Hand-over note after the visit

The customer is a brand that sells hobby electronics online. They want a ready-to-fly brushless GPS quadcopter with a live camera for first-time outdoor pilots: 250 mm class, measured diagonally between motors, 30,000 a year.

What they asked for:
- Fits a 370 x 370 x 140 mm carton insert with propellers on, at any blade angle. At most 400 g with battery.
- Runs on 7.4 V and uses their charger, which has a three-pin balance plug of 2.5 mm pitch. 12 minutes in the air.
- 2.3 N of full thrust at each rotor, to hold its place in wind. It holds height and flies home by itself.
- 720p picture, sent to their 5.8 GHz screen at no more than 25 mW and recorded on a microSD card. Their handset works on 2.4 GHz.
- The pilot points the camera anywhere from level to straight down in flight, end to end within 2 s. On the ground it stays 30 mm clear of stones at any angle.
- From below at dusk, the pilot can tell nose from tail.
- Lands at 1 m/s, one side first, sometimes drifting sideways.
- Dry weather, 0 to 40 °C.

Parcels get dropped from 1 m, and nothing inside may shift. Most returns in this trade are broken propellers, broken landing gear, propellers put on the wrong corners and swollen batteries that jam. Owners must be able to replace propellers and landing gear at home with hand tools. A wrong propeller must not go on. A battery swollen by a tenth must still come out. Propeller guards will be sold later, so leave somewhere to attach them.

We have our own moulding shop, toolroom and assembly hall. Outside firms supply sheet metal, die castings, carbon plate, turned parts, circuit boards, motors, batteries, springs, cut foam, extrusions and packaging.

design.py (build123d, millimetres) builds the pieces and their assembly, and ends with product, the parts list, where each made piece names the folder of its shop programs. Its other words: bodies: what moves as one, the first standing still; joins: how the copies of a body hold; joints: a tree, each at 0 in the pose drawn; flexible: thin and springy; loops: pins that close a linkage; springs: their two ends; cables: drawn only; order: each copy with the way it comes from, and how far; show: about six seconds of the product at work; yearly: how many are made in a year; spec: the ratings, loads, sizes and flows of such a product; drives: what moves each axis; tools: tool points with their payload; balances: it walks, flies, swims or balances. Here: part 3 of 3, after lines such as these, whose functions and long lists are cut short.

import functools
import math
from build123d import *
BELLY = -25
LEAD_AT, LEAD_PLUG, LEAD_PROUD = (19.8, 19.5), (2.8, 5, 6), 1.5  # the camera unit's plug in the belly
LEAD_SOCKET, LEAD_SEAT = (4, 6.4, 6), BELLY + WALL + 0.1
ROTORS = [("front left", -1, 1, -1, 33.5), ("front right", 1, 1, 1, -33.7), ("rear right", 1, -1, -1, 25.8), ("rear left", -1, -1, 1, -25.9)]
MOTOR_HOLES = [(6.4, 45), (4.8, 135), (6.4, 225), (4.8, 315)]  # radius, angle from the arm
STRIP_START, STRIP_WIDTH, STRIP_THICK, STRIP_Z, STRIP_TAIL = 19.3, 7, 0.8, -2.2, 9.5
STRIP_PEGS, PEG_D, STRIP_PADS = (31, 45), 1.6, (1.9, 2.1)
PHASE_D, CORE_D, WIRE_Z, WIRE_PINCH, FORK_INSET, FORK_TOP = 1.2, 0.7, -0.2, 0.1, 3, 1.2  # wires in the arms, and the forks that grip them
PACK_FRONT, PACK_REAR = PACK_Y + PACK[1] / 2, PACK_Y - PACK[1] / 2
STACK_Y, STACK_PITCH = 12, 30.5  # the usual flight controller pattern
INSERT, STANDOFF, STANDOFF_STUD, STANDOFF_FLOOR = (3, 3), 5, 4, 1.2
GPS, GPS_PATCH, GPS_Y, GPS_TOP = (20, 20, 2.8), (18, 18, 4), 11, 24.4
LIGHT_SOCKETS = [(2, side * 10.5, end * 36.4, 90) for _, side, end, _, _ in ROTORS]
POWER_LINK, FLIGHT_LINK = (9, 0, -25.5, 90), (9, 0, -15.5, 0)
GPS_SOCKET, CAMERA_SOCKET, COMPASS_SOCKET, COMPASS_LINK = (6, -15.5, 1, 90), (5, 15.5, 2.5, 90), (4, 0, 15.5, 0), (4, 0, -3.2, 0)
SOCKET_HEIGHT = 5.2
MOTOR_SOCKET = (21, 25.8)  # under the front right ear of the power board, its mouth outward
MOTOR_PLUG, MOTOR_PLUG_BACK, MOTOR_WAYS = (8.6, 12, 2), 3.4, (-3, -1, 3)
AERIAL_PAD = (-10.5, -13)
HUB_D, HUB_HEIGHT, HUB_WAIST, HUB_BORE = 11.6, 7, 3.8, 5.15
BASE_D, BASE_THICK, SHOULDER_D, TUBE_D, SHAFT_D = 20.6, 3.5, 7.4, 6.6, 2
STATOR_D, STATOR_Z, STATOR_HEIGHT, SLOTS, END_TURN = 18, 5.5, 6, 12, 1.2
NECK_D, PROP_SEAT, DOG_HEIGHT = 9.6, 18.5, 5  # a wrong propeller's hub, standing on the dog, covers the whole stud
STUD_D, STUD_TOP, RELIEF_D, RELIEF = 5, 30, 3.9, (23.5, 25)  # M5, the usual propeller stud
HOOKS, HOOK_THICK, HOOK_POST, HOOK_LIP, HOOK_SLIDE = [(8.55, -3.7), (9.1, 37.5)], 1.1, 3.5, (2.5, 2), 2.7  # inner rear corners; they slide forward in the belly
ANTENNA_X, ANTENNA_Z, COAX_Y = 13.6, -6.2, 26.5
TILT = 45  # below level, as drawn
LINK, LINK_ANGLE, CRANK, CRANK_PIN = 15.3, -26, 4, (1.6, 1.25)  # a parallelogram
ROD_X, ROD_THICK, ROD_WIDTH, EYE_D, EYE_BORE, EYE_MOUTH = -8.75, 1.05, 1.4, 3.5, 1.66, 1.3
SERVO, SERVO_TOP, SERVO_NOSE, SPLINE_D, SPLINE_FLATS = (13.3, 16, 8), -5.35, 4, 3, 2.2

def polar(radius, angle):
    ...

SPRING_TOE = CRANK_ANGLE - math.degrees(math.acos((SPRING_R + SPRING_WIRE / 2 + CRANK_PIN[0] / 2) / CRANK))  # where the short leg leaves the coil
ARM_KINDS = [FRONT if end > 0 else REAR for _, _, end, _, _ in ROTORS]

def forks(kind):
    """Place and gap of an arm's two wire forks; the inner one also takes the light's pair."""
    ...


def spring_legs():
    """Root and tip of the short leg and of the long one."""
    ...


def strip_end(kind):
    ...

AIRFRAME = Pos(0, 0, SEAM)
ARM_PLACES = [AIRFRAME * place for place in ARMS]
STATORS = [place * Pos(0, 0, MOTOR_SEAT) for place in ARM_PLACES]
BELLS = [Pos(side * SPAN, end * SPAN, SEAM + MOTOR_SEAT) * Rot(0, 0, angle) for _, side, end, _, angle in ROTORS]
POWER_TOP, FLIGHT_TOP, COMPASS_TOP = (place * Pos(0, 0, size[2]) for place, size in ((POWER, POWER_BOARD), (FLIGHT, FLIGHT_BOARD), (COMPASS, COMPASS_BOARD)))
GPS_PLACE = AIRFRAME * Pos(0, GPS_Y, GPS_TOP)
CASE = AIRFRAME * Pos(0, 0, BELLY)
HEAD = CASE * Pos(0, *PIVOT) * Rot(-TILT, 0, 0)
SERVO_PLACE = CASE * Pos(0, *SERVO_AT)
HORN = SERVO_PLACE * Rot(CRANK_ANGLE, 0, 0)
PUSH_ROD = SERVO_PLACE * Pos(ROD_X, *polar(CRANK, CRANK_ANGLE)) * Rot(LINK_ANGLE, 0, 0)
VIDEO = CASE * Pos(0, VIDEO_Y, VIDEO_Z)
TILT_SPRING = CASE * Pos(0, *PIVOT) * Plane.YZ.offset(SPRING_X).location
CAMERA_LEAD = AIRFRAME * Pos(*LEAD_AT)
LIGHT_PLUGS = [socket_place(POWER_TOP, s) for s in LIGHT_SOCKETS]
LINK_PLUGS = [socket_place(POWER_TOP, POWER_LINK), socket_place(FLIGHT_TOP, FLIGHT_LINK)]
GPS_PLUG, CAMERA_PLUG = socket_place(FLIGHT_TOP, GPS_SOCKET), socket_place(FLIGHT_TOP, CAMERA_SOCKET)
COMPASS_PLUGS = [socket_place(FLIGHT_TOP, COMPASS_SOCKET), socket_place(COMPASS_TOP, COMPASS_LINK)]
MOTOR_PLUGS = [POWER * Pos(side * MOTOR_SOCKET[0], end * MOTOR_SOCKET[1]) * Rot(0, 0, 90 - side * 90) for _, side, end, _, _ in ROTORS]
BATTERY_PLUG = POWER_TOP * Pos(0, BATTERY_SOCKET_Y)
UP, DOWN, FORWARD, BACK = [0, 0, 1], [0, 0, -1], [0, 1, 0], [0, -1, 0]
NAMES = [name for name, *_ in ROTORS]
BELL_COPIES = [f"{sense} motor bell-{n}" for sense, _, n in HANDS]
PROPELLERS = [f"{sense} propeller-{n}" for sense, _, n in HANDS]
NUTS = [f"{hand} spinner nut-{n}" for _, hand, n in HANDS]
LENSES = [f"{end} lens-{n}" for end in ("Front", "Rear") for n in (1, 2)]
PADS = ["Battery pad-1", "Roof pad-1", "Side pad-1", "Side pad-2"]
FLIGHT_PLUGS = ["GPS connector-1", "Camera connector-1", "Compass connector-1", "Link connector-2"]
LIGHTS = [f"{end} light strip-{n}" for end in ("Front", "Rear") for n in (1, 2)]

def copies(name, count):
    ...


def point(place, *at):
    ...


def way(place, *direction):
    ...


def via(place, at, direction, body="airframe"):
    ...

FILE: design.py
def cable(d, colour, *through):
    return {"d": d, "finish": f"{colour} rubber", "through": list(through)}


def cores(ways, sense=1):
    """Place in the plug and colour of each core of a lead, from ground and supply on."""
    return [(sense * (k - (ways - 1) / 2), colour) for k, colour in enumerate(["black", "red", *["white"] * (ways - 2)])]


def flight_lead(k):
    """A core from the flight board to the camera's socket in the belly."""
    place = k + (CAMERA_SOCKET[0] - 4) / 2
    y = STACK_Y + CAMERA_SOCKET[2] + place
    return [via(CAMERA_PLUG, (place, 0, SOCKET_HEIGHT), UP), via(AIRFRAME, (18, y, 20.2), (1, 0, 0)), via(AIRFRAME, (21, y, 17.8), (1, 0, -2.5)), via(AIRFRAME, (23.8, y, 4.3), DOWN),
            via(AIRFRAME, (21.2, y + 2.5, -8), (-0.2, 0.3, -1)), via(CAMERA_LEAD, (0, k, LEAD_SEAT + LEAD_SOCKET[2]), DOWN)]


def camera_lead(k):
    """A core from the camera unit's plug, between belly and antenna, to the video module."""
    x, y = LEAD_AT
    return [via(CAMERA_LEAD, (0, k, BELLY - LEAD_PROUD), DOWN), via(CASE, (x - 2.2, y + k, -3.7), (-1, 0, 0)), via(CASE, (9.7, y + k, -3), (-1, 0, 0)),
            via(CASE, (5.3 + k / 2, y + 1.8 + 0.7 * k, -5), (-0.6, 0.6, -0.8)), via(VIDEO, (4 + k, 11.2, 3.4), DOWN)]


def gps_lead(k):
    """A core whose loop hangs in the hull's left side, so that it is plugged with the canopy lying beside the hull."""
    place = k - (GPS_SOCKET[0] - 4) / 2
    out, back = 3 - k, STACK_Y + GPS_SOCKET[2] + place
    return [via(GPS_PLACE, (-GPS[0] / 2, out - GPS_Y, -5.2), (-1, 0, 0)), via(AIRFRAME, (-20.5, out, 16.5), (-1, 0, -0.9)), via(AIRFRAME, (-28, out, 1), DOWN), via(AIRFRAME, (-28, out, -5.5), DOWN),
            via(AIRFRAME, (-28, (out + back) / 2, -5.5 - (back - out) / 2), FORWARD), via(AIRFRAME, (-28, back, -5.5), UP), via(AIRFRAME, (-27, back, 6), (0.25, 0, 1)),
            via(AIRFRAME, (-21, back, 18), (1, 0, 1.8)), via(AIRFRAME, (-18, back, 20.2), (1, 0, 0)), via(GPS_PLUG, (place, 0, SOCKET_HEIGHT), DOWN)]


def arm_wires(i):
    """Three phases and the light's pair, through an arm's forks to their plugs on the power board."""
    (_, side, end, _, _), arm, kind = ROTORS[i], ARM_PLACES[i], ARM_KINDS[i]
    (first, _), (last, _), along = *forks(kind), (1, 0, 0)

    def inside(*stations):
        return [via(AIRFRAME, (side * x, y, z), (side * dx, dy, dz)) for (x, y, z), (dx, dy, dz) in stations]

    wires = []
    for k, (place, colour) in enumerate(zip(MOTOR_WAYS, ("red", "yellow", "black"))):
        v, n = (1 - k) * PHASE_D, (k - 1) * side * end  # n counts from the body's middle toward nose or tail
        run = [via(STATORS[i], (7.4, v, STATOR_Z - END_TURN), (1, 0, -1)), via(STATORS[i], (11.2, v, 2.6), along), via(arm, (first, v, WIRE_Z), along), via(arm, (last, v, WIRE_Z), along)]
        if end > 0:
            run += inside(((27.4 - 0.5 * n, 49.2 + 2.7 * n, -3.3 + 1.9 * n), (0.1, -1, -0.1)), ((30.5 - 0.5 * n, STACK_Y + MOTOR_SOCKET[1] + side * place + 2.3, 0.4 + 0.5 * n), (-0.4, -1, 0.8)))
        wires.append(cable(PHASE_D, colour, *run, via(MOTOR_PLUGS[i], (MOTOR_PLUG[0] - MOTOR_PLUG_BACK, place, -MOTOR_PLUG[2] / 2), (-1, 0, 0))))
    for s, colour in ((1, "red"), (-1, "black")):
        v, place = s * (3 * PHASE_D + CORE_D) / 2, s * side * 0.5  # the pair takes half a twist, so that red enters way 1, the supply
        run = [via(arm, (strip_end(kind) - STRIP_PADS[0], s * STRIP_PADS[1], STRIP_Z + STRIP_THICK), (1, 0, 0.6)), via(arm, (last, v, WIRE_Z), along), via(arm, (last + 6, v, 2.3), (1, -0.3 * s, 0.55))]
        y, over = STACK_Y + LIGHT_SOCKETS[i][2], 2 * place
        if end > 0:
            run += inside(((18.8, y + 1.2, 8.2 + over), (-1, -0.3, 1)), ((13.2, y + place, 12.8), (-1, 0, 0)))
        else:
            run += inside(((23.2, y + 4.5 - place, 6), (-1, 0, 0.25)), ((18.2, y + 3, 9 + over), (-1, -0.5, 1.1)), ((13.2, y + 0.5 + place, 12.8), (-1, -0.4, 0)))
        wires.append(cable(CORE_D, colour, *run, via(LIGHT_PLUGS[i], (place, 0, SOCKET_HEIGHT), DOWN)))
    return wires


def motor(i):
    """The parts of one bought motor."""
    return [*(f"{name}-{i + 1}" for name in ("Motor base", "Motor stator", "Motor winding", "Rotor flux ring")), BELL_COPIES[i]]


def moulded(folder, material="ABS", finish="#15171b plastic"):
    return {"folder": folder, "material": material, "finish": finish}


def foam(folder):
    return {"folder": folder, "material": "foam", "finish": "dark grey rubber"}


def board(folder, colour="green"):
    return {"folder": folder, "material": "FR4", "finish": f"{colour} plastic"}


def bought(name, material, finish, grams, *threads):
    return {"bought": name, "material": material, "finish": finish, "grams": grams, **({"threads": list(threads)} if threads else {})}


def thread(male, d, pitch, start, end, at=(0, 0)):
    return {"male": male, "d": d, "pitch": pitch, "from": [*at, start], "to": [*at, end]}


STUD_THREAD, NUT_THREAD = thread(True, STUD_D, 0.8, STUD_TOP, RELIEF[1]), thread(False, STUD_D, 0.8, 0, 7)
# 8 A is a motor's peak; it hovers on 2.4 A, cooled by the propeller's wash through the bell. It comes balanced, in two hands of stud and dog.
MOTOR = "brushless outrunner motor 1806, 1800 KV, 7.4 V 8 A, sensorless, with M5 stud and plugged lead"
SERVO_NAME = "hobby servo sub-micro 2 g, 5 V, 0.03 N m, with gearbox and potentiometer"
CAMERA_NAME = "camera module 720p, M7 lens, 3.3 V 0.3 W"
SCREW_2, SCREW_17 = {"bought": "TAPPING 2x6"}, {"bought": "TAPPING 1.7x5"}

product = {
    "name": "Brushless GPS FPV camera quadcopter drone, 250 mm",
    "yearly": 30000,
    "balances": True,
    "pieces": {
        "Lower shell": moulded("lower_shell"),
        "Upper shell": moulded("upper_shell"),
        "Battery door": moulded("battery_door"),
        "Battery tray": moulded("battery_tray"),
        "Battery pad": foam("battery_pad"),
        "Roof pad": foam("roof_pad"),
        "Side pad": foam("side_pad"),
        "Right skid": moulded("right_skid", "PA6-GF30"),
        "Left skid": moulded("left_skid", "PA6-GF30"),
        "Front lens": moulded("front_lens", "PC", "clear"),
        "Rear lens": moulded("rear_lens", "PC", "clear"),
        "Front light strip": board("front_light_strip", "white"),
        "Rear light strip": board("rear_light_strip", "white"),
        "Motor base": bought(MOTOR, "aluminium", "black anodised", 3.6, *(thread(False, 2, 0.4, 0, BASE_THICK, polar(*hole)) for hole in MOTOR_HOLES)),
        "Motor stator": bought(MOTOR, "electrical steel", "dark grey steel", 5),
        "Motor winding": bought(MOTOR, "copper", "copper", 3.2),
        # The studs of the clockwise bells and their nuts have left-hand threads; the list of threads knows no hand
        "Clockwise motor bell": bought(MOTOR, "aluminium", "black anodised", 4.1, STUD_THREAD),
        "Anticlockwise motor bell": bought(MOTOR, "aluminium", "black anodised", 4.1, STUD_THREAD),
        "Rotor flux ring": bought(MOTOR, "steel", "nickel", 6.7),
        "Clockwise propeller": moulded("clockwise_propeller", "PA6-GF30", "#22252d plastic"),
        "Anticlockwise propeller": moulded("anticlockwise_propeller", "PA6-GF30", "#22252d plastic"),
        "Left-hand spinner nut": bought("propeller spinner nut M5, left hand, with locking patch", "aluminium", "black anodised", 0.85, NUT_THREAD),
        "Right-hand spinner nut": bought("propeller spinner nut M5, right hand, with locking patch", "aluminium", "aluminium", 0.85, NUT_THREAD),
        "Motor screw": bought("pan head screw JIS B1111 M2x5, with locking patch", "steel", "blackened steel", 0.2, thread(True, 2, 0.4, 0, -5)),
        "Power board": board("power_board"),
        "Flight board": board("flight_board"),
        "Compass board": board("compass_board"),
        "Barometer foam": foam("barometer_foam"),
        "Tray insert": {"bought": "INSERT M2x3"},
        "Board standoff": bought("male-female hexagon standoff M2 x 5 + 4, 4 across flats, with locking patch", "brass", "brass", 0.55,
                                 thread(True, 2, 0.4, 0, -STANDOFF_STUD), thread(False, 2, 0.4, STANDOFF, STANDOFF_FLOOR)),
        "Damping grommet": bought("flight controller damping grommet M2", "silicone", "blue rubber", 0.07),
        "Flight board screw": bought("pan head screw ISO 7045 M2x6, with locking patch", "steel", "zinc steel", 0.28, thread(True, 2, 0.4, 0, -6)),
        "Light connector": bought("JST SH socket with plug, 2 ways, 1 A", "PA6", "white plastic", 0.08),
        "Compass connector": bought("JST SH socket with plug, 4 ways, 1 A", "PA6", "white plastic", 0.12),
        "Camera connector": bought("JST SH socket with plug, 5 ways, 1 A", "PA6", "white plastic", 0.14),
        "GPS connector": bought("JST SH socket with plug, 6 ways, 1 A", "PA6", "white plastic", 0.16),
        "Link connector": bought("JST SH socket with plug, 9 ways, 1 A", "PA6", "white plastic", 0.22),
        "Motor connector": bought("Molex Pico-Lock 2.0 socket with plug, 4 ways, 6.5 A", "PA6", "black plastic", 0.35),
        "Camera socket": bought("wire-to-wire socket, 1 mm pitch, 4 ways, 1 A", "PA6", "black plastic", 0.15),
        "Camera plug": bought("keyed plug, 1 mm pitch, 4 ways, 1 A", "PA6", "black plastic", 0.08),
        "Battery socket": bought("XT30PW board socket, 30 A peak", "PA6", "yellow plastic", 1.2),
        "Battery plug": bought("XT30U plug, 30 A peak", "PA6", "yellow plastic", 1),
        "Battery": bought("lithium polymer battery pack 2S, 7.4 V 1.5 Ah 25C, with balance plug", "lithium polymer", "#26282c plastic", 82),
        "GPS module": bought("GPS receiver module with 18 mm patch antenna, 3.3 V 0.15 W", "ceramic", "#c9b79a plastic", 8),
        "GPS foil": bought("self-adhesive copper shielding foil 24 x 24", "copper", "copper", 0.4),
        "Camera housing": moulded("camera_housing"),
        "Video module": bought("5.8 GHz video transmitter and recorder module, 25 mW, 5 V 1.5 W", "FR4", "#101418 plastic", 4.5),
        "Memory card": bought("microSD card", "plastic", "black plastic", 0.25),
        "Video antenna": bought("5.8 GHz sleeve dipole antenna in heat-shrink", "PVC", "#3a3b3e plastic", 1.3),
        "Tilt servo": bought(SERVO_NAME, "ABS", "black plastic", 2),
        "Tilt servo output": bought(SERVO_NAME, "acetal", "white plastic", 0.1),
        "Servo horn": moulded("servo_horn", "acetal (POM)", "white plastic"),
        "Push rod": {**moulded("push_rod", "acetal (POM)", "black plastic"), "flexible": True},  # its eyes are clips
        "Tilt spring": {"folder": "tilt_spring", "material": "stainless spring steel 301", "finish": "steel"},
        "Tilt axle": bought("hinge pin 2 x 20, knurled at one end", "stainless steel", "steel", 0.5),
        "Right camera shell": moulded("right_camera_shell"),
        "Left camera shell": moulded("left_camera_shell"),
        "Camera module": bought(CAMERA_NAME, "plastic", "black plastic", 1.2),
        "Camera glass": bought(CAMERA_NAME, "glass", "#4a1f24 plastic", 0.05),
        "Belly screw": {**SCREW_2, "finish": "blackened steel"}, "Arm screw": SCREW_2, "Tray screw": SCREW_2, "Skid screw": {"bought": "TAPPING 2x12"},
        "Pod screw": SCREW_17,
        "Compass screw": {**SCREW_17, "material": "stainless steel 316", "finish": "steel"},  # not magnetic
    },
    "bodies": {
        "airframe": ["Lower shell-1"],
        **{f"{name} rotor": [BELL_COPIES[i], PROPELLERS[i], NUTS[i], f"Rotor flux ring-{i + 1}"] for i, name in enumerate(NAMES)},
        "camera": ["Right camera shell-1", "Left camera shell-1", "Camera module-1", "Camera glass-1"],
        "horn": ["Tilt servo output-1", "Servo horn-1"],
        "push rod": ["Push rod-1"],
    },
    "joins": [
        *([name, "Lower shell-1", "glue"] for name in LENSES),
        *([light, name, "glue"] for light, name in zip(LIGHTS, LENSES)),
        *([name, "Power board-1", "solder"] for name in (*copies("Light connector", 4), *copies("Motor connector", 4), "Link connector-1", "Battery socket-1")),
        *([name, "Flight board-1", "solder"] for name in FLIGHT_PLUGS),
        ["Compass connector-2", "Compass board-1", "solder"],
        ["Battery plug-1", "Battery socket-1", "press"],  # held by its sprung contacts and pulled by hand
        ["Camera socket-1", "Lower shell-1", "glue"],
        ["Camera plug-1", "Camera socket-1", "press"],  # likewise
        ["Camera housing-1", "Lower shell-1", "snap"],
        *([name, "Battery tray-1", "press"] for name in copies("Tray insert", 4)),  # melted in; the knurl isn't drawn
        ["Barometer foam-1", "Flight board-1", "glue"],  # at its corners
        *([name, "Battery tray-1", "glue"] for name in PADS),
        ["Battery door-1", "Lower shell-1", "snap"],
        ["GPS module-1", "Upper shell-1", "glue"],
        ["GPS foil-1", "GPS module-1", "glue"],
        ["Video module-1", "Camera housing-1", "glue"],
        ["Memory card-1", "Video module-1", "press"],  # held by the socket's spring latch
        ["Video antenna-1", "Camera housing-1", "snap"],
        ["Tilt servo-1", "Camera housing-1", "glue"],
        ["Tilt axle-1", "Camera housing-1", "press"],
        ["Servo horn-1", "Tilt servo output-1", "press"],  # two flats carry the torque; the push rod and the housing's wall keep it on
        ["Camera module-1", "Right camera shell-1", "glue"],
        ["Camera glass-1", "Camera module-1", "glue"],  # one bought unit, whose maker fixes the glass
        ["Left camera shell-1", "Right camera shell-1", "glue"],
    ],
    "joints": [
        *({"name": f"{name} rotor", "type": "hinge", "on": "airframe", "moves": f"{name} rotor", "at": point(place, 0, 0, STATOR_Z), "axis": UP} for name, place in zip(NAMES, BELLS)),
        {"name": "camera tilt", "type": "hinge", "on": "airframe", "moves": "camera", "at": point(HEAD, 0, 0, 0), "axis": [1, 0, 0], "range": [TILT - 90, TILT]},
        {"name": "servo horn", "type": "hinge", "on": "airframe", "moves": "horn", "at": point(HORN, SERVO_TOP, 0, 0), "axis": [1, 0, 0]},
        {"name": "push rod", "type": "hinge", "on": "horn", "moves": "push rod", "at": point(PUSH_ROD, ROD_THICK / 2, 0, 0), "axis": [1, 0, 0]},
    ],
    "loops": [{"between": ["push rod", "camera"], "at": point(PUSH_ROD, ROD_THICK / 2, LINK, 0), "axis": [1, 0, 0]}],
    "springs": [{"copy": "Tilt spring-1", "from": ["airframe", point(TILT_SPRING, *spring_legs()[1][1])], "to": ["camera", point(TILT_SPRING, *spring_legs()[0][1])]}],
    "drives": [
        *({"joint": f"{name} rotor", "by": [f"Motor stator-{i + 1}", f"Rotor flux ring-{i + 1}"], "rated": 0.025, "peak": 0.04, "speed": 13300 * 6} for i, name in enumerate(NAMES)),  # speed without load
        {"joint": "camera tilt", "by": ["Tilt servo-1", "Tilt servo output-1"], "rated": 0.015, "peak": 0.03, "speed": 60},
    ],
    "tools": [{"on": "Camera glass-1", "at": point(HEAD, 0, 10, 0), "payload_kg": 0}],

    # Rails: 7.4 V from the pack, 10 A hovering and 23 A at full thrust, by the XT30 plug, a 30 A fuse and a 1 milliohm shunt to the power board.
    #   The pack is bare, as flight packs are, and is charged outside by its balance plug. The fuse cuts a short circuit; the flight board reads
    #   current and voltage, holds the four throttles to 25 A together and lands at 6.6 V. There is no switch: the plug, in the open with the door off, is the hard stop.
    #   Below 6.6 V, and under 2 A for 10 s, a latch on the power board turns off bridges and converter until the plug is pulled.
    #   5 V 2 A from the converter on the power board: lights, and by the link lead the flight board and the camera unit.
    #   3.3 V 0.6 A from the regulator on the flight board: controller, inertial sensor, barometer, radio, GPS, compass.
    # Each rotor motor: its own sensorless bridge with a gate driver on the power board, 5.5 A at full thrust and 8 A for moments,
    #   three thin-walled wires of 0.33 mm2 in the arm and a keyed plug; throttle by the link lead.
    # Light strips: 5 V, 60 to 80 mA each, switched on the power board, one pair in each arm; way 1 supply (red), way 2 ground (black).
    # GPS (serial) and compass (I2C): a lead of four cores each to the flight board, in plugs of six and of four ways. The 2.4 GHz aerial is a wire on the flight board.
    # Camera unit: 5 V, tilt pulse and telemetry from a plug of five ways, by a plug in the belly to the video module, which feeds the servo, the camera and the antenna.
    "cables": [
        *(wire for i in range(4) for wire in arm_wires(i)),
        *(cable(2.2, colour, via(AIRFRAME, (x, PACK_REAR, -12), BACK), via(AIRFRAME, (x, PACK_REAR - 11.8, -1.5), UP), via(BATTERY_PLUG, (x, -7, 2.6), FORWARD))
          for x, colour in ((2.5, "red"), (-2.5, "black"))),
        *(cable(CORE_D, colour, via(LINK_PLUGS[0], (k, 0, SOCKET_HEIGHT), UP), via(AIRFRAME, (0.6 * k, -8.5 + k / 2, 21.5), FORWARD), via(LINK_PLUGS[1], (k, 0, SOCKET_HEIGHT), DOWN)) for k, colour in cores(POWER_LINK[0], -1)),
        *(cable(CORE_D, colour, *gps_lead(k)) for k, colour in cores(4)),
        *(cable(CORE_D, colour, via(COMPASS_PLUGS[0], (k, 0, SOCKET_HEIGHT), UP), via(AIRFRAME, (k, 31, 21), FORWARD), via(AIRFRAME, (k, 46, 13), (0, 1, -0.5)),
                via(AIRFRAME, (k, 65, 5.5), (0, 1, -0.3)), via(COMPASS_PLUGS[1], (k, 0, SOCKET_HEIGHT), DOWN)) for k, colour in cores(4)),
        *(cable(CORE_D, colour, *flight_lead(k)) for k, colour in cores(4, -1)),
        *(cable(CORE_D, "black", *camera_lead(k)) for k, _ in cores(4)),
        # The servo's three cores and the camera's fine coaxial bundle are each drawn as one
        cable(0.8, "orange", via(SERVO_PLACE, (-2, SERVO_NOSE - SERVO[1], 1), BACK), via(VIDEO, (-2, 11.2, 3.4), DOWN)),
        cable(0.8, "black", via(HEAD, (0, 2, 2.2), BACK, "camera"), via(HEAD, (0, -1, 3.3), (0, -1, 0.8), "camera"), via(CASE, (0, 45.2, -1.4), (0, -1, 0.2)), via(CASE, (6.5, 35.5, -1.1), BACK),
              via(CASE, (-2.5, 28, -1.2), (-1, -0.8, -0.1)), via(VIDEO, (-4.5, 11.2, 3.4), DOWN)),
        cable(0.8, "black", via(CASE, (ANTENNA_X - 0.6, COAX_Y, ANTENNA_Z + 1.4), (-0.4, 0, 1)), via(CASE, (9.7, COAX_Y, -1.9), (-1, 0, 0.2)), via(CASE, (3, 24.6, -1.6), (-1, -0.7, -0.2)),
              via(VIDEO, (0.5, 7, 3), DOWN)),
        cable(0.8, "white", via(FLIGHT_TOP, (*AERIAL_PAD, 0), UP), via(AIRFRAME, (-10, -6, 16.5), BACK), via(AIRFRAME, (-5, -28.5, 15), BACK)),
    ],
    "order": [
        {"put": ["Lower shell-1"]},
        {"put": LENSES, "from": UP, "travel": 20},
        {"put": LIGHTS, "from": UP, "travel": 15},
        {"put": ["Camera socket-1"], "from": UP, "travel": 30},
        *({"put": motor(i), "from": UP, "travel": 20} for i in range(4)),
        {"put": copies("Motor screw", 16), "from": DOWN, "travel": 12},
        {"group": "tray", "steps": [{"put": ["Battery tray-1"]}, {"put": copies("Tray insert", 4), "from": UP, "travel": 8}, {"put": PADS, "from": DOWN, "travel": 20}]},
        {"put": ["@tray"], "from": UP, "travel": 30},
        {"put": copies("Tray screw", 4), "from": UP, "travel": 12},
        {"group": "power board", "steps": [{"put": ["Power board-1"]}, {"put": [*copies("Light connector", 4), "Link connector-1", "Battery socket-1"], "from": UP, "travel": 10},
                                           {"put": copies("Motor connector", 4), "from": DOWN, "travel": 10}]},
        {"put": ["@power board"], "from": UP, "travel": 20},
        {"put": copies("Board standoff", 4), "from": UP, "travel": 15},
        {"group": "flight board", "steps": [
            {"put": ["Flight board-1"]}, {"put": [*FLIGHT_PLUGS, "Barometer foam-1"], "from": UP, "travel": 10},
            {"put": copies("Damping grommet", 4), "from": UP, "travel": 8}]},
        {"put": ["@flight board"], "from": UP, "travel": 20},
        {"put": copies("Flight board screw", 4), "from": UP, "travel": 12},
        {"group": "compass", "steps": [{"put": ["Compass board-1"]}, {"put": ["Compass connector-2"], "from": UP, "travel": 10}]},
        {"put": ["@compass"], "from": UP, "travel": 20},
        {"put": copies("Compass screw", 2), "from": UP, "travel": 15},
        {"group": "canopy", "steps": [{"put": ["Upper shell-1"]}, {"put": ["GPS module-1"], "from": DOWN, "travel": 30}, {"put": ["GPS foil-1"], "from": DOWN, "travel": 25}]},
        {"put": ["@canopy"], "from": UP, "travel": 40},
        {"put": [*copies("Arm screw", 2), *copies("Belly screw", 4), *copies("Pod screw", 4)], "from": DOWN, "travel": 30},
        {"group": "head", "steps": [
            {"put": ["Right camera shell-1"]}, {"put": ["Camera module-1", "Camera glass-1"], "from": [-1, 0, 0], "travel": 15},
            {"put": ["Left camera shell-1"], "from": [-1, 0, 0], "travel": 15}]},
        {"group": "servo", "steps": [{"put": ["Tilt servo-1", "Tilt servo output-1"]}, {"put": ["Servo horn-1"], "from": [-1, 0, 0], "travel": 6}]},
        {"group": "camera unit", "steps": [
            {"put": ["Camera housing-1"]}, {"put": ["Video module-1"], "from": UP, "travel": 20}, {"put": ["Memory card-1"], "from": BACK, "travel": 20},
            {"put": ["@servo"], "from": UP, "travel": 20}, {"put": ["Tilt spring-1"], "path": [[-2, 0, 0], [0, 12, 0]]},
            {"put": ["@head"], "from": [0, *(round(v, 3) for v in polar(1, SPRING_TOE))], "travel": 25}, {"put": ["Tilt axle-1"], "from": [-1, 0, 0], "travel": 25},
            {"put": ["Push rod-1"], "from": way(PUSH_ROD, 0, 0, 1), "travel": 20}, {"put": ["Video antenna-1"], "from": DOWN, "travel": 15}]},
        {"put": ["@camera unit"], "path": [[0, -HOOK_SLIDE, 0], [0, 0, -20]]},
        {"put": ["Camera plug-1"], "from": DOWN, "travel": 15},
        {"put": ["Right skid-1", "Left skid-1"], "from": DOWN, "travel": 15},
        {"put": copies("Skid screw", 2), "from": DOWN, "travel": 12},
        {"put": ["Battery-1"], "from": BACK, "travel": 90},
        {"put": ["Battery plug-1"], "from": BACK, "travel": 20},
        {"put": ["Battery door-1"], "from": BACK, "travel": 35},
        {"put": PROPELLERS, "from": UP, "travel": 20},
        {"put": NUTS, "from": UP, "travel": 12},
    ],
    "show": [
        {"move": {**{f"{name} rotor": sense * turned for name, _, _, sense, _ in ROTORS}, "camera tilt": tilt}, "seconds": 2, "steady": True}
        for turned, tilt in ((720, TILT), (2160, TILT - 90), (3600, 0))
    ],
    "spec": {"grams": 360, "size": [None, None, 127], "volts": 7.4, "run_hours": 0.2,
             "loads": [{"on": name, "newtons": 2.3, "way": UP, "at": point(place, 0, 0, PROP_SEAT + HUB_WAIST)} for name, place in zip(PROPELLERS, BELLS)]},  # full thrust
}
